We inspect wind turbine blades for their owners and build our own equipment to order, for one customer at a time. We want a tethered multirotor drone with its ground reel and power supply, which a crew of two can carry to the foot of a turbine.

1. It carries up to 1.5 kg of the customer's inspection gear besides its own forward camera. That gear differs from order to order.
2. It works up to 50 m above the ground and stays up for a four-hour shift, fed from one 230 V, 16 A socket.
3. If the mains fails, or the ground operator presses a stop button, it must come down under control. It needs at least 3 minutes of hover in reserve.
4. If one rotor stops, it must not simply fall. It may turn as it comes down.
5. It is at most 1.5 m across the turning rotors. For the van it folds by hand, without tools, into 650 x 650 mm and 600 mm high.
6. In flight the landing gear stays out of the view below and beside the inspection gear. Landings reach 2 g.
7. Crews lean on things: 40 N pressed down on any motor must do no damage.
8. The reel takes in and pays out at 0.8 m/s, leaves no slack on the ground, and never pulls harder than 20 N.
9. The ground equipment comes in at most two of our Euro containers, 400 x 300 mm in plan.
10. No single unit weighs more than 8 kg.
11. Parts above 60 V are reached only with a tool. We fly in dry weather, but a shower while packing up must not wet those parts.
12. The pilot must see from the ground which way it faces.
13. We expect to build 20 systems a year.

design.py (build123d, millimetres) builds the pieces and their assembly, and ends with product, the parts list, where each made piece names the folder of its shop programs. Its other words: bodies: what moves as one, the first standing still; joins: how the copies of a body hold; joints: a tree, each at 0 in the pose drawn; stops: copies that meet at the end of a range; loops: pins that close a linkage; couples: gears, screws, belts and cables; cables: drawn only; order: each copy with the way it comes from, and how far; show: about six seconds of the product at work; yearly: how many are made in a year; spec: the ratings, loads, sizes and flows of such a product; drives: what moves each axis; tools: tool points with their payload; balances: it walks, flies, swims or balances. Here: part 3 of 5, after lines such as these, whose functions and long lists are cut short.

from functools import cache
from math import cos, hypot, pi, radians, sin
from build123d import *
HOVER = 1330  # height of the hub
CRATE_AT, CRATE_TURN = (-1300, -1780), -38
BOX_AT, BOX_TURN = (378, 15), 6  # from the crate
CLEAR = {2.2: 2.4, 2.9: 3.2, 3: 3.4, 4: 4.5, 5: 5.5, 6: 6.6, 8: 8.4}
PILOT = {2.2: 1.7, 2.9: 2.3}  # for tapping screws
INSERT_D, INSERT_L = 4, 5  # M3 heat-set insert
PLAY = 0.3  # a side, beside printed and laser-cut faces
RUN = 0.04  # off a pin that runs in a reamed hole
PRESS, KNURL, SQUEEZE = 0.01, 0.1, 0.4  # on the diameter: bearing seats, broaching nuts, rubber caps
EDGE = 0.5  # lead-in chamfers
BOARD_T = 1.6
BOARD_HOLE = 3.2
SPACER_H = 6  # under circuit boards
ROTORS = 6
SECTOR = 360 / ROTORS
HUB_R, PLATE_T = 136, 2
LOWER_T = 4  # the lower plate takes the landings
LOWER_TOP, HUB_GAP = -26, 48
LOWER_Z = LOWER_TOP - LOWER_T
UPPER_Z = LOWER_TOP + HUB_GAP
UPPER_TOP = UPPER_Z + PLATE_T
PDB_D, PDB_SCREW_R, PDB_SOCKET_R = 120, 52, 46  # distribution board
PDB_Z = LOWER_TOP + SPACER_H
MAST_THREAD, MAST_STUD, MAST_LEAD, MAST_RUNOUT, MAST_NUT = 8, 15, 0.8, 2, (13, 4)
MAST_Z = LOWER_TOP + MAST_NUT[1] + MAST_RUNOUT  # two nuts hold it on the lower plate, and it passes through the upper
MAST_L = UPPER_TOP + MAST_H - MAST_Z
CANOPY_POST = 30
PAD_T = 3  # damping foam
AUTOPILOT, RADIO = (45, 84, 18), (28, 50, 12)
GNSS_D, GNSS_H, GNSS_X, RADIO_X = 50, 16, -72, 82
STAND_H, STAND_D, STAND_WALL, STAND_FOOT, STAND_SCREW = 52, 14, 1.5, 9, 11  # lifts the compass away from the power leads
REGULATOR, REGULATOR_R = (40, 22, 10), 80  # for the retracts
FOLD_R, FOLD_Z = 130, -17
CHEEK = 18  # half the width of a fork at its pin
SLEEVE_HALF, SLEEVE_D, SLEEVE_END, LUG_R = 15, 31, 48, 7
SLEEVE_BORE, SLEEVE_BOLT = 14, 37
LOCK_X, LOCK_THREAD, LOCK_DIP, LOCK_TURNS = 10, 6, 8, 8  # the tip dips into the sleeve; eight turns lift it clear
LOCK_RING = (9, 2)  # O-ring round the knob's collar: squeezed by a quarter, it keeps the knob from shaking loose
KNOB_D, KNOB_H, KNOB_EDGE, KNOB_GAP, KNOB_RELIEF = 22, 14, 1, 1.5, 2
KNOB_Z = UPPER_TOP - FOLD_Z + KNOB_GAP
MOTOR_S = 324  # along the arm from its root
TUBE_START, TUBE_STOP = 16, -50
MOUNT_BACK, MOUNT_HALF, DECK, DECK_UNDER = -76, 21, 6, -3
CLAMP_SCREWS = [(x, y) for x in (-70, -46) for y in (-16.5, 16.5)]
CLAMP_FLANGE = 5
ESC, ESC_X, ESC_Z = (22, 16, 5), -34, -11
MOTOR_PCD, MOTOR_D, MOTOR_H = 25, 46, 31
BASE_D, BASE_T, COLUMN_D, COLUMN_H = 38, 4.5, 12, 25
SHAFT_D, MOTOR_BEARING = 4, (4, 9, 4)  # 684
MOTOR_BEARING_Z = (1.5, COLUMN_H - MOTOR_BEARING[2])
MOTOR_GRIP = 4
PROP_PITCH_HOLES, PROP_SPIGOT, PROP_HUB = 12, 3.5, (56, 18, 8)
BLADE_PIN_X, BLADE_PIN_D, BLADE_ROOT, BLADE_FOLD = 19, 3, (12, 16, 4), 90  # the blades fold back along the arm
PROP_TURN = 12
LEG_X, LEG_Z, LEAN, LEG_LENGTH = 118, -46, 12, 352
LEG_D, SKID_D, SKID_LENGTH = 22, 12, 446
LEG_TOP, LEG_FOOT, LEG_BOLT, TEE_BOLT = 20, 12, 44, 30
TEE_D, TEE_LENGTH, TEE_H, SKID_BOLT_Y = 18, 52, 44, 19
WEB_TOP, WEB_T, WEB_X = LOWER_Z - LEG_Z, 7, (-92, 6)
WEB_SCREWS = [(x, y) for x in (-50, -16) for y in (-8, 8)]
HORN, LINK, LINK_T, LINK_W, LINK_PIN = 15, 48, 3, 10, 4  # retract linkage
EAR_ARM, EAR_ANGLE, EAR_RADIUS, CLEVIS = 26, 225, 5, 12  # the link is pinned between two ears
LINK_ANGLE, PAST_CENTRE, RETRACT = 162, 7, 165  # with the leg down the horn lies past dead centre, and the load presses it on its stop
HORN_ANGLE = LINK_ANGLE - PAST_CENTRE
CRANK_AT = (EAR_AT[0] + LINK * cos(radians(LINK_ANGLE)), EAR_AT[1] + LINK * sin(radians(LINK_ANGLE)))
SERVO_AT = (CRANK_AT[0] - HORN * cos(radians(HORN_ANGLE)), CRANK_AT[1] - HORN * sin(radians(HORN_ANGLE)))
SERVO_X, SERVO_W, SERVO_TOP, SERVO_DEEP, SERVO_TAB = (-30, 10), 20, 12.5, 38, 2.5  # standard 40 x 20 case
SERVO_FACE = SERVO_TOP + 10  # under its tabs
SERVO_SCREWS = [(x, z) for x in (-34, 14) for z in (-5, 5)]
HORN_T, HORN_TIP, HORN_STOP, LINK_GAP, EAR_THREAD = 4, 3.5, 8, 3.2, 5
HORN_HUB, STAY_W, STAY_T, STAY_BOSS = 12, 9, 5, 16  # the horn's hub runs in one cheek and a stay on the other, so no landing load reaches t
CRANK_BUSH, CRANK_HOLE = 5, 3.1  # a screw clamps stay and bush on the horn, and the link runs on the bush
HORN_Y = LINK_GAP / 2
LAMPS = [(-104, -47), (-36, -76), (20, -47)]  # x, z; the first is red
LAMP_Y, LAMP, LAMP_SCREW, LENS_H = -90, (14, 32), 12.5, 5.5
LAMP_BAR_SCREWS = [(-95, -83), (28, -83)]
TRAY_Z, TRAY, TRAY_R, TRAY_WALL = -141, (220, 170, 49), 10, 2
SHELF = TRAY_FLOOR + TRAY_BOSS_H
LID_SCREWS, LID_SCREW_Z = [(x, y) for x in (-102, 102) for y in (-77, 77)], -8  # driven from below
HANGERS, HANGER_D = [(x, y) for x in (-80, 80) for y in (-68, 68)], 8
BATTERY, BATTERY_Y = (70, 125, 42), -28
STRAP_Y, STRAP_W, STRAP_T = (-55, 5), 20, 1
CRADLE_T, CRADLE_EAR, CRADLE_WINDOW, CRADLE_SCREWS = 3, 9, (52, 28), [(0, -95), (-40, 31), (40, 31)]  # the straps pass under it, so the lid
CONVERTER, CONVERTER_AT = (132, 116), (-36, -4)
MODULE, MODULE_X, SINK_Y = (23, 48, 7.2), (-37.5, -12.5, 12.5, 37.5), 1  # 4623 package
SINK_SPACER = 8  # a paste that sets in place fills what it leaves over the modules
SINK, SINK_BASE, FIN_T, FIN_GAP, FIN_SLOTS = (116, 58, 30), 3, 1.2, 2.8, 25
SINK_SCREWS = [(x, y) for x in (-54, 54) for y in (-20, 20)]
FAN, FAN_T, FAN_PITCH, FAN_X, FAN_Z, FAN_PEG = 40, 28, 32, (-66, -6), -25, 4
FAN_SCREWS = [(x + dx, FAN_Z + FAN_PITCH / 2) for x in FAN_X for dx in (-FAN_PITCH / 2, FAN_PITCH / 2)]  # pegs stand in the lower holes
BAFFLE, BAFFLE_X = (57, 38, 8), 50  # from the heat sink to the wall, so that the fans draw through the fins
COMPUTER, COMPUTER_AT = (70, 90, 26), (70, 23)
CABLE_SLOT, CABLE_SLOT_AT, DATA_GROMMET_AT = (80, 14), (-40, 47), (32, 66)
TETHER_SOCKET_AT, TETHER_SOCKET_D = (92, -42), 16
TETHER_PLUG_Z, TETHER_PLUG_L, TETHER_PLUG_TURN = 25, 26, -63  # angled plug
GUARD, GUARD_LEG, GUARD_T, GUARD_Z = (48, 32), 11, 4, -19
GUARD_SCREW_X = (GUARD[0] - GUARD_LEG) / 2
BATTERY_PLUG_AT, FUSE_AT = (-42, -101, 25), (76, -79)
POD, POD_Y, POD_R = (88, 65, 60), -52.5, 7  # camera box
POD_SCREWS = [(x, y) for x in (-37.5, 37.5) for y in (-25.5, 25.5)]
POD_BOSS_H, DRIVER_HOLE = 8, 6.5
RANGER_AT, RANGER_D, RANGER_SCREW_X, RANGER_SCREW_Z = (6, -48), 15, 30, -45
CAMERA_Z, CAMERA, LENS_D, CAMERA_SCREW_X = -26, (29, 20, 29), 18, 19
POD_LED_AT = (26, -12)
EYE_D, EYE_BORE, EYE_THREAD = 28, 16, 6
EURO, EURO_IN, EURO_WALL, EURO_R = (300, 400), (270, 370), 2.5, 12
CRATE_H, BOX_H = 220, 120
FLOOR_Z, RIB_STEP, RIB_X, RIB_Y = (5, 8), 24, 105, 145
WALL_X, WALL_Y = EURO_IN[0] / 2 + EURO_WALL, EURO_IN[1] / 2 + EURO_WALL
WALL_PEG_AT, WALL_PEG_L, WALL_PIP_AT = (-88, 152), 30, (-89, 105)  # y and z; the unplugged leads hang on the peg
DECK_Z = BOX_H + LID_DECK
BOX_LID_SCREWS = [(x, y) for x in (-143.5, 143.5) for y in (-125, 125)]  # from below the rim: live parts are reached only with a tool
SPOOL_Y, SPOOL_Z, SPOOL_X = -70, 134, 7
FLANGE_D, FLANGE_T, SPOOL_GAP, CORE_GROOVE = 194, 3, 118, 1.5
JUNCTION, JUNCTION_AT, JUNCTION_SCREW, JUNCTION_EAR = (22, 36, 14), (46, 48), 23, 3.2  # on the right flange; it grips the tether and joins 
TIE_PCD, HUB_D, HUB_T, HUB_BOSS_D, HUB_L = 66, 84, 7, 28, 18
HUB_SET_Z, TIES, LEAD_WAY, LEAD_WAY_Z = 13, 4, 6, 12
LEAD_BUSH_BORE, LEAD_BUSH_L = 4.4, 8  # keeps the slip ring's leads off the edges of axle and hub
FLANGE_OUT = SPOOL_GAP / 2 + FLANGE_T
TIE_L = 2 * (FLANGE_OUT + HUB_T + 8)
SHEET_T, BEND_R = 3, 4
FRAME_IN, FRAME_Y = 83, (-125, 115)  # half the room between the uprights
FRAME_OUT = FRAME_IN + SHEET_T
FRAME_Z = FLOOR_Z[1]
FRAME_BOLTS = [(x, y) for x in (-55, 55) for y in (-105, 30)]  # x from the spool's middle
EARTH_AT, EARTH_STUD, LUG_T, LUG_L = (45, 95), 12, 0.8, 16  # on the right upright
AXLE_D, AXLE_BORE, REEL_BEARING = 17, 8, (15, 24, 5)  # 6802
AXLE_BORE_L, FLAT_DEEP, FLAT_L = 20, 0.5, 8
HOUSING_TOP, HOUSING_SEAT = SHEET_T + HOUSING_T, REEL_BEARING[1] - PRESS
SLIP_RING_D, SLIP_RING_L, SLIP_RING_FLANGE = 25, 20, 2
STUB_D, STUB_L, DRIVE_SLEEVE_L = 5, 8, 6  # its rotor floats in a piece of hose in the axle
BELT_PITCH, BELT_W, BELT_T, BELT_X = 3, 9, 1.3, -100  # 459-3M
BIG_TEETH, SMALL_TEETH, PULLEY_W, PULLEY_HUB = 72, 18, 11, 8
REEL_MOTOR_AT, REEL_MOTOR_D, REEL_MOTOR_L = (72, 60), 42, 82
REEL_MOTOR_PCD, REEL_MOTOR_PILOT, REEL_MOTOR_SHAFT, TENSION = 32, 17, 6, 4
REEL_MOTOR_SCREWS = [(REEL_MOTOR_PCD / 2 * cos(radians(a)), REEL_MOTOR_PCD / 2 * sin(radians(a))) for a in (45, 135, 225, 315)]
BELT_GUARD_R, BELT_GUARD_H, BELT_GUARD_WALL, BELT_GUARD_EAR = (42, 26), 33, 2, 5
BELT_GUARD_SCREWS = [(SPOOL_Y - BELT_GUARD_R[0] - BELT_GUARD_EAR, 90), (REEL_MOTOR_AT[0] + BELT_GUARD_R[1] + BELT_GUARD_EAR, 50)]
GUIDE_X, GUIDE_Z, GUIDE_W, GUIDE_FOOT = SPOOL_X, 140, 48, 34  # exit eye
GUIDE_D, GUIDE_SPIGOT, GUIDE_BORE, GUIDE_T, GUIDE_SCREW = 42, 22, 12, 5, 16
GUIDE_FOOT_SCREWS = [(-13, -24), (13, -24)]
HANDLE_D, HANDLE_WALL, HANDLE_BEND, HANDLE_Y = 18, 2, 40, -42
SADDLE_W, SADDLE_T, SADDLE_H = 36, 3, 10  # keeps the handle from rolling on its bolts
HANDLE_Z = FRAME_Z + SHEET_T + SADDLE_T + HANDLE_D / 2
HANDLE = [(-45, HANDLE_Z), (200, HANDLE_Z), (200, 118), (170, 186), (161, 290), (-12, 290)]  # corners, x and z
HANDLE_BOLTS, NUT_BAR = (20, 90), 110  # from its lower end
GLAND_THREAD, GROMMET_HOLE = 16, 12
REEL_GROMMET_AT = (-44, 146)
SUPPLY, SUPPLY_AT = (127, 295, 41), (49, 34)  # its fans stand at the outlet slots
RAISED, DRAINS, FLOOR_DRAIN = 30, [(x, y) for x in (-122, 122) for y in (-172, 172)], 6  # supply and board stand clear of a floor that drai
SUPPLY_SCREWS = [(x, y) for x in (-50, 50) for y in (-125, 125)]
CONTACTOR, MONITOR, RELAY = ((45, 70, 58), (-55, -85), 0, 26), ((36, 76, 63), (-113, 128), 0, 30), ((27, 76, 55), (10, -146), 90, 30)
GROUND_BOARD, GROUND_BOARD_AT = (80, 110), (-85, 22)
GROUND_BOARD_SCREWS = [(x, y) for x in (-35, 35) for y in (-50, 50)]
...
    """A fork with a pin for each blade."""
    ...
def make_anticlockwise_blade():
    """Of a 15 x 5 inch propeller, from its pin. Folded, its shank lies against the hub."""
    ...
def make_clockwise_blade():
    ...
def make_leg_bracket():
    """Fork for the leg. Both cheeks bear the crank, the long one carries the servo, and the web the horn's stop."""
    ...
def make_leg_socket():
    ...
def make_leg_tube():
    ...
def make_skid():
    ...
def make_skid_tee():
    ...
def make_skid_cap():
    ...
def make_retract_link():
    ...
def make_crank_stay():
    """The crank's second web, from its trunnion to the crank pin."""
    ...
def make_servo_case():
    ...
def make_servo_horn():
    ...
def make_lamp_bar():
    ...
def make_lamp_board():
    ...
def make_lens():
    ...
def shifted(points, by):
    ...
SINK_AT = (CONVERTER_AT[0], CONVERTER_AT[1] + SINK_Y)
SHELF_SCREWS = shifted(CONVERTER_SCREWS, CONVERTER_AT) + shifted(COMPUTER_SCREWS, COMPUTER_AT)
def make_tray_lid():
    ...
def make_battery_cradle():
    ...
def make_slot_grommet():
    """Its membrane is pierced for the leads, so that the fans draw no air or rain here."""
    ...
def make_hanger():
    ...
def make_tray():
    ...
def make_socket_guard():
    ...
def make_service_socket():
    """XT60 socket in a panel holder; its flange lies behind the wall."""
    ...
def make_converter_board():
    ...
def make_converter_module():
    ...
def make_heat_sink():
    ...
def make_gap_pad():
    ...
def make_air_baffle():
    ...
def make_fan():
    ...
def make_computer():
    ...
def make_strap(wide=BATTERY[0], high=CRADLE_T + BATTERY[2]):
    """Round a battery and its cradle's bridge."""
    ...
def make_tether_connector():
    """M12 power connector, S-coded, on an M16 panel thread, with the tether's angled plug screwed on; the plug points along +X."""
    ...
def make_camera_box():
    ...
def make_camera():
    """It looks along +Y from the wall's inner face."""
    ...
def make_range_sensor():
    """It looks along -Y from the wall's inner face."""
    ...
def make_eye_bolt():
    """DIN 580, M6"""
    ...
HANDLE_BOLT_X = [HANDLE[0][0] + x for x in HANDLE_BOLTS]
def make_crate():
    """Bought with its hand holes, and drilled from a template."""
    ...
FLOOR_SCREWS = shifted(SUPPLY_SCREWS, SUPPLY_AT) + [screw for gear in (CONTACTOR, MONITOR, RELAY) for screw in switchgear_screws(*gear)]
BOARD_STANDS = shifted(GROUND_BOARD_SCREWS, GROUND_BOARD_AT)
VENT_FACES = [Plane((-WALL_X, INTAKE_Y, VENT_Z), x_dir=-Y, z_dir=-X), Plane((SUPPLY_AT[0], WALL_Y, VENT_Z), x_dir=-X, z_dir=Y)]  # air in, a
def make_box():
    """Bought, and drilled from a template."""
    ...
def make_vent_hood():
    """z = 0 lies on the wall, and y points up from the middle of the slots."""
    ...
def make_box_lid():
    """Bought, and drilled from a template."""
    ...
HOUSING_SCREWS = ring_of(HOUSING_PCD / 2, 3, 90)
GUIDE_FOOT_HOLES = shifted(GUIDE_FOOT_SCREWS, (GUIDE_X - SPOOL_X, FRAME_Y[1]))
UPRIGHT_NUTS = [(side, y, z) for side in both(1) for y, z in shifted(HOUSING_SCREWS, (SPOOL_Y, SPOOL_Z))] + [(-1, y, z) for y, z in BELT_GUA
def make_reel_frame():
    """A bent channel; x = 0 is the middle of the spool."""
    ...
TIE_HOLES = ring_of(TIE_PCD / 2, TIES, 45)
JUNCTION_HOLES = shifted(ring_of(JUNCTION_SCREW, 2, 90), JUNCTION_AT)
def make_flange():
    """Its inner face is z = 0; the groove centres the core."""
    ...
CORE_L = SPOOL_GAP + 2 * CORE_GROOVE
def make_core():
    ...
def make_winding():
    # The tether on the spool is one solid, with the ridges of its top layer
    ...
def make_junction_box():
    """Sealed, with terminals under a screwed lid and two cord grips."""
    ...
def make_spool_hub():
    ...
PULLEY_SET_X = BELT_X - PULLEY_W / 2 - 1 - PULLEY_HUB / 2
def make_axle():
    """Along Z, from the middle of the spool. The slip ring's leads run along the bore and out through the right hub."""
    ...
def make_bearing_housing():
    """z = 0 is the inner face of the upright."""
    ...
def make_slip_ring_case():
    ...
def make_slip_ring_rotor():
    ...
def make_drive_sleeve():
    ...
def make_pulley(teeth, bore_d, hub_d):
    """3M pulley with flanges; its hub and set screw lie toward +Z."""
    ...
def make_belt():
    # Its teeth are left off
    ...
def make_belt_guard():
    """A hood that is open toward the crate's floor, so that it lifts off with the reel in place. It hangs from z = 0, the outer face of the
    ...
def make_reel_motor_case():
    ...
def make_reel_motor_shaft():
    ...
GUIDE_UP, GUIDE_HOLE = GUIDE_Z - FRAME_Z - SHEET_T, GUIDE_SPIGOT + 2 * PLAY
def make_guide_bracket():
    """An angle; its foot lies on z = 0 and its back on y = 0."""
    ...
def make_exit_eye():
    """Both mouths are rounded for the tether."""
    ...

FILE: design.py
def make_handle():
    with BuildPart() as handle:
        with BuildLine(Plane.XZ) as path:
            FilletPolyline(*HANDLE, radius=HANDLE_BEND)
        with BuildSketch(Plane((HANDLE[0][0], 0, HANDLE_Z), x_dir=Y, z_dir=X)):
            Circle(HANDLE_D / 2)
            Circle(HANDLE_D / 2 - HANDLE_WALL, mode=CUT)
        sweep(path=path.wire())
        for x in HANDLE_BOLT_X:
            bore((x, 0, HANDLE_Z), -Z, CLEAR[5], HANDLE_D)
    return handle.part


HANDLE_BORE = HANDLE_D - 2 * HANDLE_WALL
NUT_BAR_D = HANDLE_BORE - 1


def make_nut_bar():
    """The nut bar in the handle's lower end"""
    with BuildPart() as bar:
        Cylinder(NUT_BAR_D / 2, NUT_BAR, align=UP)
        for z in HANDLE_BOLTS:
            bore((NUT_BAR_D / 2, 0, z), -X, 5, NUT_BAR_D)
    return bar.part


def make_handle_saddle():
    """x = 0 is the handle's lower end."""
    with BuildPart() as saddle:
        with BuildSketch():
            RectangleRounded(NUT_BAR, SADDLE_W, 3, align=(Align.MIN, Align.CENTER))
        extrude(amount=SADDLE_H)
        chamfer(saddle.edges().group_by(Axis.Z)[-1], 2)
        bore((0, 0, SADDLE_T + HANDLE_D / 2), X, HANDLE_D, NUT_BAR)
        with Locations(*[(x, 0) for x in HANDLE_BOLTS]):
            Hole(CLEAR[5] / 2)
    return saddle.part


def make_handle_plug():
    with BuildPart() as plug:
        Cylinder(HANDLE_D / 2, 3, align=UP)
        fillet(plug.edges().sort_by(Axis.Z)[-1], 2)
        Cylinder((HANDLE_BORE + SQUEEZE) / 2, 12, align=DOWN)
    return plug.part


# ================================================================ supply box
def make_supply():
    with BuildPart() as supply:
        Box(*SUPPLY, align=UP)
        for x in both(SUPPLY[0] / 4):  # fan mouths
            bore((x, SUPPLY[1] / 2, SUPPLY[2] / 2), -Y, SUPPLY[2] - 5, 4)
        with Locations((0, -SUPPLY[1] / 2, SUPPLY[2] - 8)), GridLocations(8, 1, 12, 1):  # air inlet
            Box(4, 6, 10, mode=CUT)
        for x, y in SUPPLY_SCREWS:
            bore((x, y, 0), Z, 4, 7)
    return supply.part


def make_switchgear(size, at, turn, half):
    """A contactor, monitor or relay on its base."""
    wide, long, high = size
    with BuildPart() as gear:
        Box(wide, long, 0.7 * high, align=UP)
        Box(wide, long / 2, high, align=UP)
        for y in both(half):
            bore((0, y, 0), Z, 4, 7)
    return gear.part


def make_pendant():
    with BuildPart() as pendant:
        add(make_case(PENDANT, 5))
        boss((PENDANT[0] / 2, 0, PENDANT[2] / 2), X, 20, 18)  # its gland
        for k in (-1, 0, 1):
            bore((k * PENDANT_PITCH, 0, PENDANT[2]), -Z, BUTTON_D, 30)
    return pendant.part


def make_stop_button():
    r = BUTTON_D / 2
    with BuildPart() as button:
        revolve(turned([(0, -30), (r, -30), (r, 0), (15, 0), (15, 8), (9, 8), (9, 18), (20, 18), (20, 25), (12, 30), (0, 31)]), Axis.Z)
    return button.part


def make_start_button():
    r = BUTTON_D / 2
    with BuildPart() as button:
        revolve(turned([(0, -30), (r, -30), (r, 0), (15, 0), (15, 8), (11, 8), (11, 6), (0, 6)]), Axis.Z)
    return button.part


def make_warning_lamp():
    r = BUTTON_D / 2
    with BuildPart() as lamp:
        revolve(turned([(0, -30), (r, -30), (r, 0), (14, 0), (14, 4), (12, 4), (10, 11), (0, 12)]), Axis.Z)
    return lamp.part


def make_link_connector():
    """Round socket for two poles and a leading earth, on an M16 panel thread, with the reel's plug screwed in."""
    r, shell = GLAND_THREAD / 2, LINK_PLUG_D / 2
    with BuildPart() as connector:
        revolve(turned([(0, -12), (r, -12), (r, 0), (shell, 0), (shell, 4), (10, 4), (10, 8), (shell, 8), (shell, 24), (11, 26), (11, LINK_PLUG_L - 8), (8, LINK_PLUG_L), (0, LINK_PLUG_L)]), Axis.Z)
    return connector.part


def panel_unit(face, body, at, half):
    """A flange with a gasket and two screws, and the body behind the wall."""
    with BuildSketch() as flange:
        RectangleRounded(*face[:2], 4)
        with GridLocations(1, 2 * half, 1, 2):
            Circle(CLEAR[3] / 2, mode=CUT)
    extrude(flange.sketch, face[2])
    Box(*body, align=DOWN)


def make_mains_inlet():
    """Round locking inlet."""
    with BuildPart() as inlet:
        panel_unit(*INLET)
        boss((0, 0, 0), Z, INLET[1][0], 8)
        bore((0, 0, 8), -Z, INLET[1][0] - 4, 24)
    return inlet.part


def make_breaker():
    """Its lever and test button lie under a flap."""
    with BuildPart() as breaker:
        panel_unit(*BREAKER)
        Box(*BREAKER[1][:2], 14, align=UP)
        chamfer(breaker.edges().group_by(Axis.Z)[-1], 3)
    return breaker.part


def make_ground_board():
    with BuildPart() as board:
        with BuildSketch():
            RectangleRounded(*GROUND_BOARD, 3)
        extrude(amount=BOARD_T)
        with Locations(*GROUND_BOARD_SCREWS):
            Hole(BOARD_HOLE / 2)
    return board.part


def make_reel_switch():
    """Latching push switch on an M12 panel thread."""
    r = SWITCH_D / 2
    with BuildPart() as switch:
        revolve(turned([(0, -SWITCH_L), (r - 1, -SWITCH_L), (r - 1, -12), (r, -12), (r, 0), (r + 1, 0), (r + 1, 2), (r - 1.5, 2), (r - 1.5, 4), (0, 4)]), Axis.Z)
    return switch.part


def make_pack_cradle():
    """The reel's packs stand on it, and the straps pass under it. Its screws come from below and end blind, so the lid has no open holes."""
    (left, right), (near, far), half = PACK_SIDES, PACK_GAP, PACKS[0][0][1] / 2
    with BuildPart() as cradle:
        block((left, right), both(half), (0, CRADLE_T))
        block((left, far - PLAY), both(half), (0, PACK_TOP - PACKS[0][0][2]))
        block((near + PLAY, far - PLAY), both(half), (0, PACK_RIB))  # keeps the packs apart
        for x, y in PACK_SCREWS:
            block((x, near), [y + dy for dy in both(PACK_BOSS / 3)], (0, CRADLE_T))
            boss((x, y, 0), Z, PACK_BOSS, PACK_BOSS)
            bore((x, y, 0), Z, PILOT[2.9], PACK_BOSS - 1.5)
        for y in PACK_STRAP_Y:
            block((left - STRAP_T, right + STRAP_T), [y + dy for dy in both(STRAP_W / 2 + EDGE)], (0, STRAP_T + PLAY), CUT)
    return cradle.part


def make_reel_controller():
    with BuildPart() as board:
        with BuildSketch():
            RectangleRounded(*CONTROLLER, 3)
        extrude(amount=BOARD_T)
    return board.part


# ================================================================ places
def seat(frame, at, way, across=None):
    """A place in a frame, with the piece's Z along way."""
    return frame * Plane(at, x_dir=across, z_dir=way).location


def seats(frames, points, z, way=Z):
    return [seat(frame, (x, y, z), way, X) for frame in frames for x, y in points]


def point(frame, at=(0, 0, 0)):
    return [round(v, 3) for v in (frame * Pos(*at)).position]


def heading(frame, way):
    return [round(v, 6) for v in ((frame * Pos(*way)).position - frame.position).normalized()]


AIR = Pos(0, 0, HOVER)
ROOTS = [AIR * Rot(0, 0, SECTOR * k) for k in range(ROTORS)]
FOLDS = [root * Pos(FOLD_R, 0, FOLD_Z) for root in ROOTS]
ARMS = [fold * ARM_PLANE.location for fold in FOLDS]
MOUNTS = [arm * Pos(MOTOR_S, 0, 0) for arm in ARMS]
MOTORS = [mount * Pos(0, 0, DECK) for mount in MOUNTS]
BELLS = [motor * Rot(0, 0, PROP_TURN) for motor in MOTORS]
PROPS = [bell * Pos(0, 0, MOTOR_H) for bell in BELLS]
BLADES = [[prop * Rot(0, 0, turn) * Pos(BLADE_PIN_X, 0, PROP_HUB[2] / 2) for turn in (0, 180)] for prop in PROPS]
LOCKS = [fold * Pos(LOCK_X, 0, KNOB_Z) for fold in FOLDS]
FRONT = (1, 2)  # the arms with red covers

HIPS = [AIR * Rot(0, 0, turn) * Pos(LEG_X, 0, LEG_Z) for turn in (0, 180)]
LEGS = [hip * Rot(0, -LEAN, 0) for hip in HIPS]
FEET = [leg * Pos(0, 0, -LEG_LENGTH) for leg in LEGS]
SERVOS = [hip * Pos(SERVO_AT[0], 0, SERVO_AT[1]) for hip in HIPS]
HORNS = [servo * Rot(0, -HORN_ANGLE, 0) for servo in SERVOS]
CRANK_PINS = [seat(hip * Pos(CRANK_AT[0], HORN_Y, CRANK_AT[1]) * Rot(0, -LINK_ANGLE, 0), (0, 0, 0), -Y, -X) for hip in HIPS]
STAYS = [seat(horn, (0, -HORN_Y, 0), -Y, X) for horn in HORNS]
EAR_PINS = [pin * Pos(LINK, 0, HORN_Y - CLEVIS / 2) for pin in CRANK_PINS]
PINS = [seat(frame, (0, -CHEEK, 0), Y, -Z) for frame in FOLDS + HIPS]
CROSS_BOLTS = [arm * Pos(SLEEVE_BOLT, 0, 0) for arm in ARMS] + [leg * Pos(0, 0, z) for leg in LEGS for z in (-LEG_BOLT, TEE_BOLT - LEG_LENGTH)]
SKID_ENDS = [[seat(foot, (0, end * side * SKID_LENGTH / 2, 0), Y * end * side) for foot, side in zip(FEET, (1, -1))] for end in (1, -1)]  # front, rear

LAMP_PLACES = [seat(AIR, (x, LAMP_Y, z), -Y, X) for x, z in LAMPS]
PADS = [AIR * Pos(x, y, UPPER_TOP + z) * Rot(0, 0, turn) for x, y, z, turn in ((0, -24, 0, 90), (0, 24, 0, 90), (GNSS_X, 0, STAND_H, 0), (RADIO_X, 0, 0, 0))]
AVIONICS_Z = UPPER_TOP + PAD_T
REGULATOR_PLACE = ROOTS[2] * Pos(REGULATOR_R, 0, UPPER_TOP)
MAST_FOOT = AIR * Pos(*MAST_AT, MAST_Z)

LID = AIR * Pos(0, 0, TRAY_Z)
NEAR, FAR = both(TRAY[1] / 2)
CONVERTER_PLACE = LID * Pos(*CONVERTER_AT, SHELF)
UNDER_SINK = LID * Pos(*SINK_AT, SHELF + BOARD_T)
BAFFLES = [seat(LID, (SINK_AT[0] + side * BAFFLE_X, FAR - TRAY_WALL - BAFFLE[0] / 2, SHELF + BOARD_T + BAFFLE[1] / 2), X * side, Y) for side in both(1)]
TETHER_PLUG = LID * Pos(*TETHER_SOCKET_AT) * Rot(0, 0, TETHER_PLUG_TURN)
GUARD_PLACE = seat(LID, (0, NEAR, GUARD_Z), -Y, X)
POD_PLACE = LID * Pos(0, POD_Y, -TRAY[2])
POD_WALL = POD[1] / 2

CRATE = Pos(*CRATE_AT) * Rot(0, 0, CRATE_TURN)
REEL = CRATE * Pos(SPOOL_X, 0, 0)
SPOOL = seat(REEL, (0, SPOOL_Y, SPOOL_Z), X, -Y)
SPOOL_ENDS = [seat(REEL, (0, SPOOL_Y, SPOOL_Z), X * side, Y * side) for side in both(1)]  # left, right; Z points outward
FLANGES = [end * Rot(0, 0, 180) * Pos(0, 0, SPOOL_GAP / 2) for end in SPOOL_ENDS]
HUBS = [SPOOL_ENDS[0] * Pos(0, 0, FLANGE_OUT), SPOOL * Pos(0, 0, FLANGE_OUT)]
HOUSINGS = [end * Pos(0, 0, FRAME_IN) for end in SPOOL_ENDS]
SLIP_RING = HOUSINGS[1] * Pos(0, 0, HOUSING_TOP)
REEL_MOTOR = seat(REEL, (-FRAME_IN, *REEL_MOTOR_AT), -X, -Y)
BIG_PULLEY, SMALL_PULLEY = SPOOL_ENDS[0] * Pos(0, 0, -BELT_X), REEL_MOTOR * Pos(0, 0, -BELT_X - FRAME_IN)
PULLEY_SET_Z = BELT_X - PULLEY_SET_X
BELT_GUARD = seat(REEL, (-FRAME_OUT, 0, 0), X, Y)
EARTH = seat(REEL, (FRAME_OUT, *EARTH_AT), X, -Y)
WALL_PEG = seat(CRATE, (WALL_X, *WALL_PEG_AT), X, Y)
GUIDE = CRATE * Pos(GUIDE_X, FRAME_Y[1], FRAME_Z + SHEET_T)
EXIT_EYE = seat(GUIDE, (0, -SHEET_T, GUIDE_UP), -Y, X)

BOX = CRATE * Pos(*BOX_AT) * Rot(0, 0, BOX_TURN)
GLANDS = [seat(CRATE, (WALL_X, SPOOL_Y, SPOOL_Z), X, Y), seat(BOX, (-WALL_X, *FEED_AT), -X, Y)] + [seat(BOX, (x, -WALL_Y, GLAND_Z), -Y, X) for x in GLAND_X]
LINK_SOCKET, CORD_GLAND, REEL_SWITCH = [seat(BOX, (x, -WALL_Y, GLAND_Z), -Y, X) for x in (LINK_X, CORD_X, SWITCH_X)]
MAINS_INLET, MAINS_BREAKER = [seat(BOX, (x, WALL_Y, z), Y, -X) for _, _, (x, z), _ in (INLET, BREAKER)]
PANEL_SCREWS = [p * Pos(0, y, face[2]) for p, (face, _, _, half) in ((MAINS_INLET, INLET), (MAINS_BREAKER, BREAKER)) for y in both(half)]
HOODS = [BOX * face.location for face in VENT_FACES]
CONTACTOR_PLACE, MONITOR_PLACE, RELAY_PLACE = [BOX * Pos(*at, FLOOR_Z[1]) * Rot(0, 0, turn) for _, at, turn, _ in (CONTACTOR, MONITOR, RELAY)]
PENDANT_PLACE = BOX * Pos(*PENDANT_AT)
REEL_GROMMET = seat(CRATE, (WALL_X - EURO_WALL, *REEL_GROMMET_AT), X)
GROUND_BOARD_PLACE = BOX * Pos(*GROUND_BOARD_AT, FLOOR_Z[1] + RAISED)
CONTROLLER_PLACE = BOX * Pos(*CONTROLLER_AT, DECK_Z + FOOT_H)
PACK_PLUGS = [BOX * Pos(*HANGING_PLUG_AT) * Rot(0, 45, 0) * Rot(0, 0, -90) * Rot(0, 90, 0), BOX * Pos(*LYING_PLUG_AT, DECK_Z) * Rot(0, 0, 180)]
BALANCE_PLACE = BOX * Pos(*BALANCE_PLUG_AT, DECK_Z) * Rot(0, 0, -30)
PACK_FUSE = BOX * Pos(*LYING_FUSE_AT, DECK_Z) * Rot(0, 0, -100)
PACK_BED = BOX * Pos(0, PACKS[0][1][1], DECK_Z)


def under(place, depth):
    """The far side of what a bolt passes through, for its nut."""
    return place * Pos(0, 0, -depth) * Rot(180, 0, 0)


if __name__ == "__main__":
    insert, lock_nut, gland_nut = make_sleeve_of(INSERT_D, 3, INSERT_L, DOWN), make_nut(3, 5.5, 2.4, 1.6), make_nut(GLAND_THREAD, 24, 8)

    spacer, hub_spacer, standoff, pad = make_sleeve_of(6, BOARD_HOLE, SPACER_H), make_hub_spacer(), make_standoff(3, 5.5, CANOPY_POST, INSERT_L), make_damping_pad()
    bracket, sleeve, pin, clip, knob, arm_tube = make_arm_bracket(), make_arm_sleeve(), make_pivot_pin(), make_e_clip(), make_lock_knob(), make_arm_tube()
    mount, cover, base, stator, bell, prop_hub = make_motor_mount(), make_controller_cover(), make_motor_base(), make_motor_stator(), make_motor_bell(), make_propeller_hub()
    motor_bearing, left_hand, right_hand = make_sleeve_of(MOTOR_BEARING[1], *MOTOR_BEARING[::2]), make_anticlockwise_blade(), make_clockwise_blade()
    leg_bracket, socket, leg_tube, tee, skid, skid_cap = make_leg_bracket(), make_leg_socket(), make_leg_tube(), make_skid_tee(), make_skid(), make_skid_cap()
    servo, horn, link, crank_bush, ear_pin = make_servo_case(), make_servo_horn(), make_retract_link(), make_sleeve_of(CRANK_BUSH - RUN, CRANK_HOLE, LINK_GAP), make_shoulder_screw(CLEVIS, EAR_THREAD)
    stay, trunnion, post_screw, hood = make_crank_stay(), make_shoulder_screw(CLEVIS, HORN_T), make_post_screw(), make_vent_hood()
    lamp_board, lens, hanger, fan, strap, baffle, lock_ring = make_lamp_board(), make_lens(), make_hanger(), make_fan(), make_strap(), make_air_baffle(), make_o_ring(*LOCK_RING)
    flange, hub, housing, gland, foot = make_flange(), make_spool_hub(), make_bearing_housing(), make_gland(), make_foot()
    inner_ring, outer_ring = make_sleeve_of(17.9, REEL_BEARING[0], REEL_BEARING[2]), make_sleeve_of(REEL_BEARING[1], 18, REEL_BEARING[2])

    assembly = Compound(children=[
        AIR * Pos(0, 0, LOWER_Z) * make_lower_plate(),  # Lower plate-1
        AIR * Pos(0, 0, UPPER_Z) * make_upper_plate(),  # Upper plate-1
        *[p * hub_spacer for p in seats([AIR], POSTS, LOWER_TOP)],  # Hub spacer
        *[p * post_screw for p in seats([AIR], POSTS, LOWER_Z, -Z)],  # Post screw
        *[p * standoff for p in seats([AIR], POSTS, UPPER_TOP)],  # Canopy standoff
        *[p * insert for p in seats([AIR], POSTS, UPPER_TOP + CANOPY_POST, -Z)],  # Canopy insert
        AIR * make_canopy(),  # Canopy-1
        MAST_FOOT * make_mast(),  # Mast-1
        *[p * make_nut(MAST_THREAD, *MAST_NUT) for p in (AIR * Pos(*MAST_AT, LOWER_TOP), under(AIR * Pos(*MAST_AT, LOWER_TOP), LOWER_T))],  # Mast nut
        MAST_FOOT * Pos(0, 0, MAST_L) * make_antenna(),  # Antenna-1
        *[p * pad for p in PADS],  # Damping pad
        AIR * Pos(0, 0, AVIONICS_Z) * make_autopilot(),  # Autopilot-1
        AIR * Pos(GNSS_X, 0, UPPER_TOP) * make_compass_stand(),  # Compass stand-1
        *[p * make_tapping_screw(2.9, 9.5) for p in seats([AIR], STAND_HOLES, UPPER_Z, -Z)],  # Stand screw
        AIR * Pos(GNSS_X, 0, AVIONICS_Z + STAND_H) * make_gnss(),  # Satellite receiver-1
        AIR * Pos(RADIO_X, 0, AVIONICS_Z) * make_case(RADIO),  # Radio-1
        REGULATOR_PLACE * make_case(REGULATOR),  # Retract regulator-1
        AIR * Pos(0, 0, PDB_Z) * make_distribution_board(),  # Distribution board-1
        *[p * spacer for p in seats([AIR], PDB_SCREWS, LOWER_TOP)],  # Board spacer
        *[p * make_button_screw(3, 16) for p in seats([AIR], PDB_SCREWS, LOWER_Z, -Z)],  # Board screw
        *[p * lock_nut for p in seats([AIR], PDB_SCREWS, PDB_Z + BOARD_T) + seats([GROUND_BOARD_PLACE], GROUND_BOARD_SCREWS, BOARD_T)],  # Board nut

        *[p * bracket for p in FOLDS],  # Arm bracket
        *[p * make_button_screw(3, 10) for p in seats([AIR], FORK_HOLES, LOWER_Z, -Z)],  # Lower screw
        *[p * make_button_screw(3, 8) for p in seats([AIR], FORK_HOLES, UPPER_TOP)],  # Upper screw
        *[p * pin for p in PINS],  # Pivot pin
        *[p * Pos(0, 0, PIN_GRIP) * clip for p in PINS],  # Pin clip
        *[p * knob for p in LOCKS],  # Lock knob
        *[p * Pos(0, 0, -KNOB_GAP / 2) * lock_ring for p in LOCKS],  # Lock ring
        *[p * sleeve for p in FOLDS],  # Arm sleeve
        *[seat(p, (0, -SLEEVE_HALF, 0), -Y) * make_button_screw(3, 35) for p in CROSS_BOLTS],  # Cross bolt
        *[seat(p, (0, SLEEVE_HALF, 0), Y) * lock_nut for p in CROSS_BOLTS],  # Cross nut
        *[seat(p, (TUBE_START, 0, 0), X, -Z) * arm_tube for p in ARMS],  # Arm tube
        *[p * mount for p in MOUNTS],  # Motor mount
        *[p * cover for k, p in enumerate(MOUNTS) if k in FRONT],  # Red cover
        *[p * cover for k, p in enumerate(MOUNTS) if k not in FRONT],  # Controller cover
        *[p * lock_nut for p in seats(MOUNTS, CLAMP_SCREWS, DECK)],  # Clamp nut
        *[p * make_cap_screw(3, 16) for p in seats(MOUNTS, CLAMP_SCREWS, -CLAMP_FLANGE, -Z)],  # Clamp screw
        *[p * Pos(ESC_X, 0, ESC_Z) * make_case(ESC, 0.6) for p in MOUNTS],  # Motor controller
        *[p * base for p in MOTORS],  # Motor base
        *[p * stator for p in MOTORS],  # Motor stator
        *[p * Pos(0, 0, z) * motor_bearing for p in MOTORS for z in MOTOR_BEARING_Z],  # Motor bearing
        *[p * bell for p in BELLS],  # Motor bell
        *[p * make_cap_screw(3, 8) for p in seats(MOTORS, ring_of(MOTOR_PCD / 2, 4, 45), -MOTOR_GRIP, -Z)],  # Motor screw
        *[p * prop_hub for p in PROPS[0::2]],  # Anticlockwise propeller
        *[p * left_hand for pair in BLADES[0::2] for p in pair],  # Anticlockwise blade
        *[p * prop_hub for p in PROPS[1::2]],  # Clockwise propeller
        *[p * right_hand for pair in BLADES[1::2] for p in pair],  # Clockwise blade
        *[p * make_button_screw(3, 12) for p in seats(PROPS, ring_of(PROP_PITCH_HOLES / 2, 2), PROP_HUB[2])],  # Propeller screw

        *[p * leg_bracket for p in HIPS],  # Leg bracket
        *[p * insert for p in seats(HIPS, WEB_SCREWS, WEB_TOP)],  # Web insert
        *[p * make_button_screw(3, 8) for p in seats(HIPS, WEB_SCREWS, WEB_TOP + LOWER_T)],  # Web screw
        *[p * servo for p in SERVOS],  # Servo case
        *[p * horn for p in HORNS],  # Servo horn
        *[seat(p, (x, SERVO_FACE + SERVO_TAB, z), Y) * make_tapping_screw(2.9, 9.5) for p in SERVOS for x, z in SERVO_SCREWS],  # Servo screw
        *[p * Pos(0, 0, (LINK_GAP - LINK_T) / 2) * link for p in CRANK_PINS],  # Retract link
        *[p * stay for p in STAYS],  # Crank stay
        *[p * Pos(0, 0, STAY_T) * trunnion for p in STAYS],  # Crank trunnion
        *[p * crank_bush for p in CRANK_PINS],  # Crank bush
        *[p * Pos(0, 0, LINK_GAP + STAY_T) * make_button_screw(3, 12) for p in CRANK_PINS],  # Crank pin
        *[p * ear_pin for p in EAR_PINS],  # Ear pin
        *[under(p, 0) * lock_nut for p in EAR_PINS],  # Ear nut
        *[p * socket for p in LEGS],  # Leg socket
        *[p * Pos(0, 0, LEG_FOOT) * leg_tube for p in FEET],  # Leg tube
        *[p * tee for p in FEET],  # Skid tee
        *[seat(p, (0, -SKID_LENGTH / 2, 0), Y, X) * skid for p in FEET],  # Skid
        *[seat(p, (TEE_D / 2 + 1, SKID_BOLT_Y, 0), X) * make_button_screw(3, 25) for p in FEET],  # Skid bolt
        *[seat(p, (-TEE_D / 2 - 1, SKID_BOLT_Y, 0), -X) * lock_nut for p in FEET],  # Skid nut
        *[p * skid_cap for p in SKID_ENDS[0]],  # Red skid cap
        *[p * skid_cap for p in SKID_ENDS[1]],  # Skid cap

        AIR * make_lamp_bar(),  # Lamp bar-1
        *[p * insert for p in seats([AIR], LAMP_BAR_SCREWS, LOWER_Z)],  # Bar insert
        *[p * make_button_screw(3, 8) for p in seats([AIR], LAMP_BAR_SCREWS, LOWER_TOP)],  # Bar screw
        *[p * lamp_board for p in LAMP_PLACES],  # Lamp board
        *[p * Pos(0, 0, BOARD_T) * lens for p in LAMP_PLACES[:1]],  # Red lens
        *[p * Pos(0, 0, BOARD_T) * lens for p in LAMP_PLACES[1:]],  # Green lens
        *[p * make_tapping_screw(2.2, 13) for p in seats(LAMP_PLACES, ring_of(LAMP_SCREW, 2, 90), BOARD_T + LENS_H)],  # Lamp screw

        *[p * hanger for p in seats([LID], HANGERS, 0)],  # Hanger
        *[p * make_button_screw(4, 12) for p in seats([AIR], HANGERS, LOWER_TOP) + seats([LID], HANGERS, -PLATE_T, -Z)],  # Hanger screw
        LID * make_tray_lid(),  # Tray lid-1
        LID * Pos(*CABLE_SLOT_AT) * make_slot_grommet(),  # Slot grommet-1
        LID * Pos(*DATA_GROMMET_AT, -PLATE_T) * make_grommet(PLATE_T),  # Data grommet-1
        LID * make_tray(),  # Tray-1
        *[p * insert for p in seats([LID], shifted(SINK_SCREWS, SINK_AT) + SHELF_SCREWS, SHELF)],  # Tray insert
        *[p * make_clinch_nut(3, KNURL) for p in seats([LID], LID_SCREWS, 0)],  # Lid nut
        *[p * make_cap_screw(3, 10) for p in seats([LID], LID_SCREWS, LID_SCREW_Z, -Z)],  # Lid screw
        CONVERTER_PLACE * make_converter_board(),  # Converter board-1
        *[UNDER_SINK * Pos(x, 0, 0) * make_converter_module() for x in MODULE_X],  # Converter module
        *[p * make_sleeve_of(6, BOARD_HOLE, SINK_SPACER) for p in seats([UNDER_SINK], SINK_SCREWS, 0)],  # Sink spacer
        UNDER_SINK * Pos(0, 0, SINK_SPACER) * make_gap_pad(),  # Gap pad-1
        UNDER_SINK * Pos(0, 0, SINK_SPACER) * make_heat_sink(),  # Heat sink-1
        *[p * make_cap_screw(3, 16) for p in seats([UNDER_SINK], SINK_SCREWS, SINK_SPACER + SINK_BASE)],  # Sink screw
        *[p * baffle for p in BAFFLES],  # Air baffle
        LID * Pos(*COMPUTER_AT, SHELF) * make_computer(),  # Computer-1
        *[p * make_button_screw(3, 6) for p in seats([LID], SHELF_SCREWS, SHELF + BOARD_T)],  # Shelf screw
        *[seat(LID, (x, FAR - TRAY_WALL, FAN_Z), -Y, X) * fan for x in FAN_X],  # Fan
        *[seat(LID, (x, FAR, z), Y) * make_button_screw(3, 35) for x, z in FAN_SCREWS],  # Fan screw
        *[seat(LID, (x, FAR - TRAY_WALL - FAN_T, z), -Y, X) * lock_nut for x, z in FAN_SCREWS],  # Fan nut
        GUARD_PLACE * make_socket_guard(),  # Socket guard-1
        GUARD_PLACE * Pos(0, 0, -TRAY_WALL) * make_service_socket(),  # Service socket-1
        *[p * make_button_screw(3, 10) for p in seats([GUARD_PLACE], ring_of(GUARD_SCREW_X, 2), GUARD_T)],  # Guard screw
        LID * make_battery_cradle(),  # Battery cradle-1
        *[p * make_cap_screw(3, 10) for p in seats([LID], CRADLE_SCREWS, CRADLE_T)],  # Cradle screw
        *[p * lock_nut for p in seats([LID], CRADLE_SCREWS, -PLATE_T, -Z)],  # Cradle nut
        LID * Pos(0, BATTERY_Y, CRADLE_T) * make_case(BATTERY, 4),  # Reserve battery-1
        *[LID * Pos(0, y, 0) * strap for y in STRAP_Y],  # Battery strap
        seat(LID * Pos(*BATTERY_PLUG_AT), (0, XT90[2] / 2, 0), -Y, Z) * make_plug_pair(XT90),  # Battery plug-1
        LID * Pos(*FUSE_AT) * make_case(INLINE_FUSE, 4),  # Battery fuse-1
        TETHER_PLUG * make_tether_connector(),  # Tether connector-1
        under(TETHER_PLUG, PLATE_T) * gland_nut,  # Connector nut-1
        POD_PLACE * make_camera_box(),  # Camera box-1
        *[p * insert for p in seats([POD_PLACE], POD_SCREWS, 0, -Z)],  # Pod insert
        *[p * make_cap_screw(3, 12) for p in seats([POD_PLACE], POD_SCREWS, -POD_BOSS_H, -Z)],  # Pod screw
        POD_PLACE * Pos(0, POD_WALL - TRAY_WALL, CAMERA_Z) * make_camera(),  # Camera-1
        POD_PLACE * Pos(0, TRAY_WALL - POD_WALL, 0) * make_range_sensor(),  # Range sensor-1
        *[seat(POD_PLACE, (side * x, y * POD_WALL, z), Y * y) * make_button_screw(3, 6) for x, y, z in ((RANGER_SCREW_X, -1, RANGER_SCREW_Z), (CAMERA_SCREW_X, 1, CAMERA_Z)) for side in both(1)],  # Sensor screw
        seat(POD_PLACE, (POD_LED_AT[0], TRAY_WALL + 1 - POD_WALL, POD_LED_AT[1]), -Y, X) * make_led(),  # Recording lamp-1
        seat(POD_PLACE, (0, 0, -POD[2]), -Z, X) * make_eye_bolt(),  # Tether eye-1
        POD_PLACE * Pos(0, 0, 2 * TRAY_WALL - POD[2]) * make_nut(EYE_THREAD, 10, 5.2, 1.8),  # Eye nut-1

        CRATE * make_crate(),  # Crate-1
        under(WALL_PEG, EURO_WALL) * make_button_screw(4, WALL_PEG_L),  # Wall peg-1
        WALL_PEG * make_nut(4, 7, 3.2, 1.8),  # Peg nut-1
        REEL * make_reel_frame(),  # Reel frame-1
        *[p * make_clinch_nut(5) for p in seats([REEL], FRAME_BOLTS, FRAME_Z + SHEET_T)],  # Clinch nut
        *[seat(REEL, (side * FRAME_IN, y, z), X * -side) * make_clinch_nut(4) for side, y, z in UPRIGHT_NUTS],  # Upright nut
        EARTH * Pos(0, 0, -SHEET_T) * make_clinch_stud(4, EARTH_STUD),  # Earth stud-1
        EARTH * make_ring_terminal(),  # Earth lug-1
        EARTH * Pos(0, 0, LUG_T) * make_nut(4, 7, 3.2, 1.8),  # Earth nut-1
        *[p * make_button_screw(5, 10) for p in seats([REEL], FRAME_BOLTS, FLOOR_Z[0], -Z)],  # Frame screw
        SPOOL * make_axle(),  # Axle-1
        SPOOL * Pos(0, 0, -CORE_L / 2) * make_core(),  # Core-1
        SPOOL * make_winding(),  # Wound tether-1
        *[p * flange for p in FLANGES],  # Flange
        FLANGES[1] * Pos(*JUNCTION_AT, FLANGE_T) * make_junction_box(),  # Junction box-1
        *[p * make_button_screw(3, 6) for p in seats(FLANGES[1:], JUNCTION_HOLES, FLANGE_T + JUNCTION_EAR)],  # Junction screw
        *[p * hub for p in HUBS],  # Spool hub
        seat(HUBS[1], (0, HUB_BOSS_D / 2 + EDGE, LEAD_WAY_Z), Y) * make_sleeve_of(LEAD_WAY + SQUEEZE, LEAD_BUSH_BORE, LEAD_BUSH_L, DOWN),  # Lead bush-1
        *[p * make_threaded_rod(5, TIE_L) for p in seats([SPOOL], TIE_HOLES, TIE_L / 2)],  # Tie rod
        *[p * make_nut(5, 8, 4.7, 1.5) for p in seats(HUBS, TIE_HOLES, HUB_T)],  # Tie nut
        *[seat(p, (AXLE_D / 2 - FLAT_DEEP + 6, 0, HUB_SET_Z), X) * make_set_screw(4, 6) for p in HUBS],  # Hub set screw
        *[p * housing for p in HOUSINGS],  # Bearing housing
        *[p * inner_ring for p in HOUSINGS],  # Inner ring
        *[p * outer_ring for p in HOUSINGS],  # Outer ring
        *[p * make_button_screw(4, 10) for p in seats(HOUSINGS[:1], HOUSING_SCREWS, HOUSING_TOP)],  # Housing screw
        SLIP_RING * make_slip_ring_case(),  # Slip ring case-1
        SLIP_RING * make_slip_ring_rotor(),  # Slip ring rotor-1
        SLIP_RING * Pos(0, 0, -STUB_L) * make_drive_sleeve(),  # Drive sleeve-1
        *[p * make_button_screw(4, 12) for p in seats([SLIP_RING], HOUSING_SCREWS, SLIP_RING_FLANGE)],  # Slip ring screw
        REEL_MOTOR * make_reel_motor_case(),  # Reel motor case-1
        REEL_MOTOR * make_reel_motor_shaft(),  # Reel motor shaft-1
        *[p * make_button_screw(3, 8) for p in seats([REEL_MOTOR], REEL_MOTOR_SCREWS, SHEET_T)],  # Reel motor screw
        BIG_PULLEY * make_pulley(BIG_TEETH, REEL_BEARING[0], 27),  # Spool pulley-1
        SMALL_PULLEY * make_pulley(SMALL_TEETH, REEL_MOTOR_SHAFT, 16),  # Motor pulley-1
        *[seat(p, (d / 2 - FLAT_DEEP + 5, 0, PULLEY_SET_Z), X) * make_set_screw(4, 5) for p, d in ((BIG_PULLEY, REEL_BEARING[0]), (SMALL_PULLEY, REEL_MOTOR_SHAFT))],  # Pulley set screw
        seat(REEL, (BELT_X, 0, 0), X, Y) * make_belt(),  # Belt-1
        BELT_GUARD * make_belt_guard(),  # Belt guard-1
        *[p * make_button_screw(4, 10) for p in seats([BELT_GUARD], BELT_GUARD_SCREWS, -BELT_GUARD_EAR, -Z)],  # Belt guard screw
        GUIDE * make_guide_bracket(),  # Guide bracket-1
        *[p * make_clinch_nut(4) for p in seats([GUIDE], GUIDE_FOOT_SCREWS, SHEET_T)],  # Guide nut
        *[p * make_button_screw(4, 12) for p in seats([REEL], GUIDE_FOOT_HOLES, FLOOR_Z[0], -Z)],  # Guide screw
        EXIT_EYE * make_exit_eye(),  # Exit eye-1
        *[p * make_button_screw(3, 12) for p in seats([EXIT_EYE], ring_of(GUIDE_SCREW, 2), GUIDE_T)],  # Exit eye screw
        *[p * lock_nut for p in seats([EXIT_EYE], ring_of(GUIDE_SCREW, 2), -SHEET_T, -Z)],  # Exit eye nut
        CRATE * Pos(HANDLE[0][0], HANDLE_Y, FRAME_Z + SHEET_T) * make_handle_saddle(),  # Handle saddle-1
        CRATE * Pos(0, HANDLE_Y, 0) * make_handle(),  # Handle-1
        seat(CRATE, (HANDLE[0][0], HANDLE_Y, HANDLE_Z - 0.5), X, Z) * make_nut_bar(),  # Nut bar-1
        seat(CRATE, (HANDLE[-1][0], HANDLE_Y, HANDLE[-1][1]), -X) * make_handle_plug(),  # Handle plug-1
        *[p * make_button_screw(5, 20) for p in seats([CRATE], [(x, HANDLE_Y) for x in HANDLE_BOLT_X], FLOOR_Z[0], -Z)],  # Handle screw
        *[p * gland for p in GLANDS],  # Gland
        CORD_GLAND * make_gland(CORD_D),  # Cord gland-1
        LINK_SOCKET * make_link_connector(),  # Link connector-1
        REEL_SWITCH * make_reel_switch(),  # Reel switch-1
        under(REEL_SWITCH, EURO_WALL) * make_nut(SWITCH_D, 14, 3),  # Switch nut-1
        *[under(p, EURO_WALL) * gland_nut for p in GLANDS + [CORD_GLAND, LINK_SOCKET]],  # Wall nut
        REEL_GROMMET * make_grommet(EURO_WALL),  # Grommet-1

        BOX * make_box(),  # Box-1
        BOX * Pos(0, 0, BOX_H) * make_box_lid(),  # Box lid-1
        *[p * make_tapping_screw(2.9, 9.5) for p in seats([BOX], BOX_LID_SCREWS, BOX_H - EURO_WALL, -Z)],  # Box lid screw
        *[p * hood for p in HOODS],  # Vent hood
        *[p * make_tapping_screw(2.9, 9.5) for p in seats(HOODS, HOOD_SCREWS, -EURO_WALL, -Z)],  # Hood screw
        BOX * Pos(*SUPPLY_AT, FLOOR_Z[1] + RAISED) * make_supply(),  # Tether supply-1
        *[p * make_standoff(4, 7, RAISED, 6) for p in seats([BOX], shifted(SUPPLY_SCREWS, SUPPLY_AT), FLOOR_Z[1])],  # Supply standoff
        CONTACTOR_PLACE * make_switchgear(*CONTACTOR),  # Contactor-1
        MONITOR_PLACE * make_switchgear(*MONITOR),  # Insulation monitor-1
        RELAY_PLACE * make_switchgear(*RELAY),  # Reel relay-1
        *[p * make_button_screw(4, 8) for p in seats([BOX], FLOOR_SCREWS, FLOOR_Z[0], -Z)],  # Floor screw
        *[p * make_standoff(3, 5.5, RAISED, 7) for p in seats([BOX], BOARD_STANDS, FLOOR_Z[1])],  # Board standoff
        *[p * make_button_screw(3, 10) for p in seats([BOX], BOARD_STANDS, FLOOR_Z[0], -Z)],  # Standoff screw
        GROUND_BOARD_PLACE * make_ground_board(),  # Ground board-1
        MAINS_INLET * make_mains_inlet(),  # Mains inlet-1

        MAINS_BREAKER * make_breaker(),  # Mains breaker-1
        *[p * make_button_screw(3, 10) for p in PANEL_SCREWS],  # Inlet screw
        *[under(p, INLET[0][2] + EURO_WALL) * lock_nut for p in PANEL_SCREWS],  # Inlet nut
        PENDANT_PLACE * make_pendant(),  # Pendant-1
        PENDANT_PLACE * Pos(-PENDANT_PITCH, 0, PENDANT[2]) * make_stop_button(),  # Stop button-1
        PENDANT_PLACE * Pos(0, 0, PENDANT[2]) * make_start_button(),  # Start button-1
        PENDANT_PLACE * Pos(PENDANT_PITCH, 0, PENDANT[2]) * make_warning_lamp(),  # Warning lamp-1
        PACK_BED * make_pack_cradle(),  # Pack cradle-1
        *[p * make_tapping_screw(2.9, 9.5) for p in seats([PACK_BED], PACK_SCREWS, -EURO_WALL, -Z)],  # Pack cradle screw
        BOX * Pos(*PACKS[0][1], DECK_Z + PACK_TOP - PACKS[0][0][2]) * make_sleeved_pack(PACKS[0][0]),  # Orange pack-1
        BOX * Pos(*PACKS[1][1], DECK_Z + PACK_TOP - PACKS[1][0][2]) * make_case(PACKS[1][0], 6),  # White pack-1
        *[PACK_BED * Pos(sum(PACK_SIDES) / 2, y, 0) * make_strap(PACK_SIDES[1] - PACK_SIDES[0], PACK_TOP) for y in PACK_STRAP_Y],  # Pack strap
        *[p * make_plug_pair(XT60) for p in PACK_PLUGS],  # Pack plug
        PACK_FUSE * make_case(INLINE_FUSE, 4),  # Pack fuse-1
        BALANCE_PLACE * make_case(BALANCE_PLUG, 0.6),  # Balance plug-1
        CONTROLLER_PLACE * make_reel_controller(),  # Reel controller-1
        *[p * foot for p in seats([CONTROLLER_PLACE], CONTROLLER_FEET, 0)],  # Board foot
    ])


# ================================================================ cables
RED, BLACK, WHITE, GREY, GREEN_YELLOW = "#c8202a rubber", "black rubber", "white plastic", "dark grey plastic", "#7fa62a plastic"
POLES = ((1, RED), (-1, BLACK))
PDB_TOP, SOCKET_H, HEADER_H, TERMINAL_H = PDB_Z + BOARD_T, 10, 7, 6
# Where the leads meet the boards, in each board's own frame
PDB_HEADERS = {"lamp 1": (-27, -16), "lamp 2": (-9, -31), "lamp 3": (9, -31), "autopilot": (-27, 16), "computer": (0, 32), "retracts": (-15, 33)}
PDB_INLETS = {"bus 1": (0, -5), "bus 2": (0, 5)}
GROUND_TERMINALS = {"supply": (12, 48), "lamp": (-14, 48), "tether": (0, -48)}
CONTROLLER_PLUGS = {"supply": (-12, -25), "motor": (4, -22.5), "encoder": (19, -22)}
TETHER_RISE = 24  # degrees, from the underside of the spool to the exit eye
# The tether's sag, from the crate to the aircraft
SAG = [(-1096, -1600, 198), (-957, -1400, 236), (-794, -1150, 302), (-605, -900, 429), (-392, -650, 601), (-183, -400, 800)]
KNOT = (8, -130, 1016)  # where the cord from the eye grips it
SERVICE_LOOP = [(44, -45, 1044), (58, -45, 1080), (52, -96, 1106)]  # keeps the pull off the plug, whichever way the tether leads


def via(frame, *stops, on="frame"):
    """Points (x, y, z) and directions along a cable, given in one frame, on one body."""
    return [[on, point(frame, at), heading(frame, way)] for at, way in stops]


def lead(d, finish, *runs):
    return {"d": d, "finish": finish, "through": [stop for run in runs for stop in run]}


def arm_leads(k):
    """Supply and signal from the hub, the pair side by side in a bow that the fold takes up, through sleeve and tube to the controller; three phases on to the motor."""
    arm, esc_back, esc_z = f"arm {k + 1}", ESC_X - ESC[0] / 2, ESC_Z + ESC[2] / 2
    through = lambda y, z: via(ARMS[k], ((SLEEVE_BOLT - 22, y, z), X), ((MOTOR_S - 130, y, z), X), on=arm)
    to_esc = lambda y: via(MOUNTS[k], ((TUBE_STOP - 6, y, esc_z), X), ((esc_back, y, esc_z), X), on=arm)
    socket = ((14, 0, -14, -14, 0, 14)[k], 33 if k < ROTORS / 2 else -33, AVIONICS_Z + AUTOPILOT[2] - 4)
    window = Rot(0, 0, SECTOR * k + SECTOR / 2) * Pos(88, 0, 0)
    return [
        *[lead(3, colour, via(ROOTS[k], ((PDB_SOCKET_R, 2.5 * side, PDB_TOP + SOCKET_H), Z), ((62, 1.6 * side, 10), X), ((86, 1.6 * side, -16), X), ((FOLD_R - 20, 1.6 * side, 0), X)), through(2 * side, 3.6), to_esc(3.2 * side)) for side, colour in POLES],
        lead(1.5, WHITE, via(AIR, (socket, Z)), via(AIR * window, ((-22, 0, 68), X), ((0, -6, UPPER_TOP + 6), -Z), ((0, -14, 6), -Y)), via(ROOTS[k], ((FOLD_R - 20, 0, -6), X)), through(0, -3.6), to_esc(0)),
        *[lead(2.6, BLACK, via(MOUNTS[k], ((-30.5, y, ESC_Z + ESC[2]), Z), ((-30.5, y, 1), Z), ((-22.5, y, 9), X), ((0.5 - BASE_D / 2, y, 9), X), on=arm)) for y in (-3, 0, 3)],
    ]
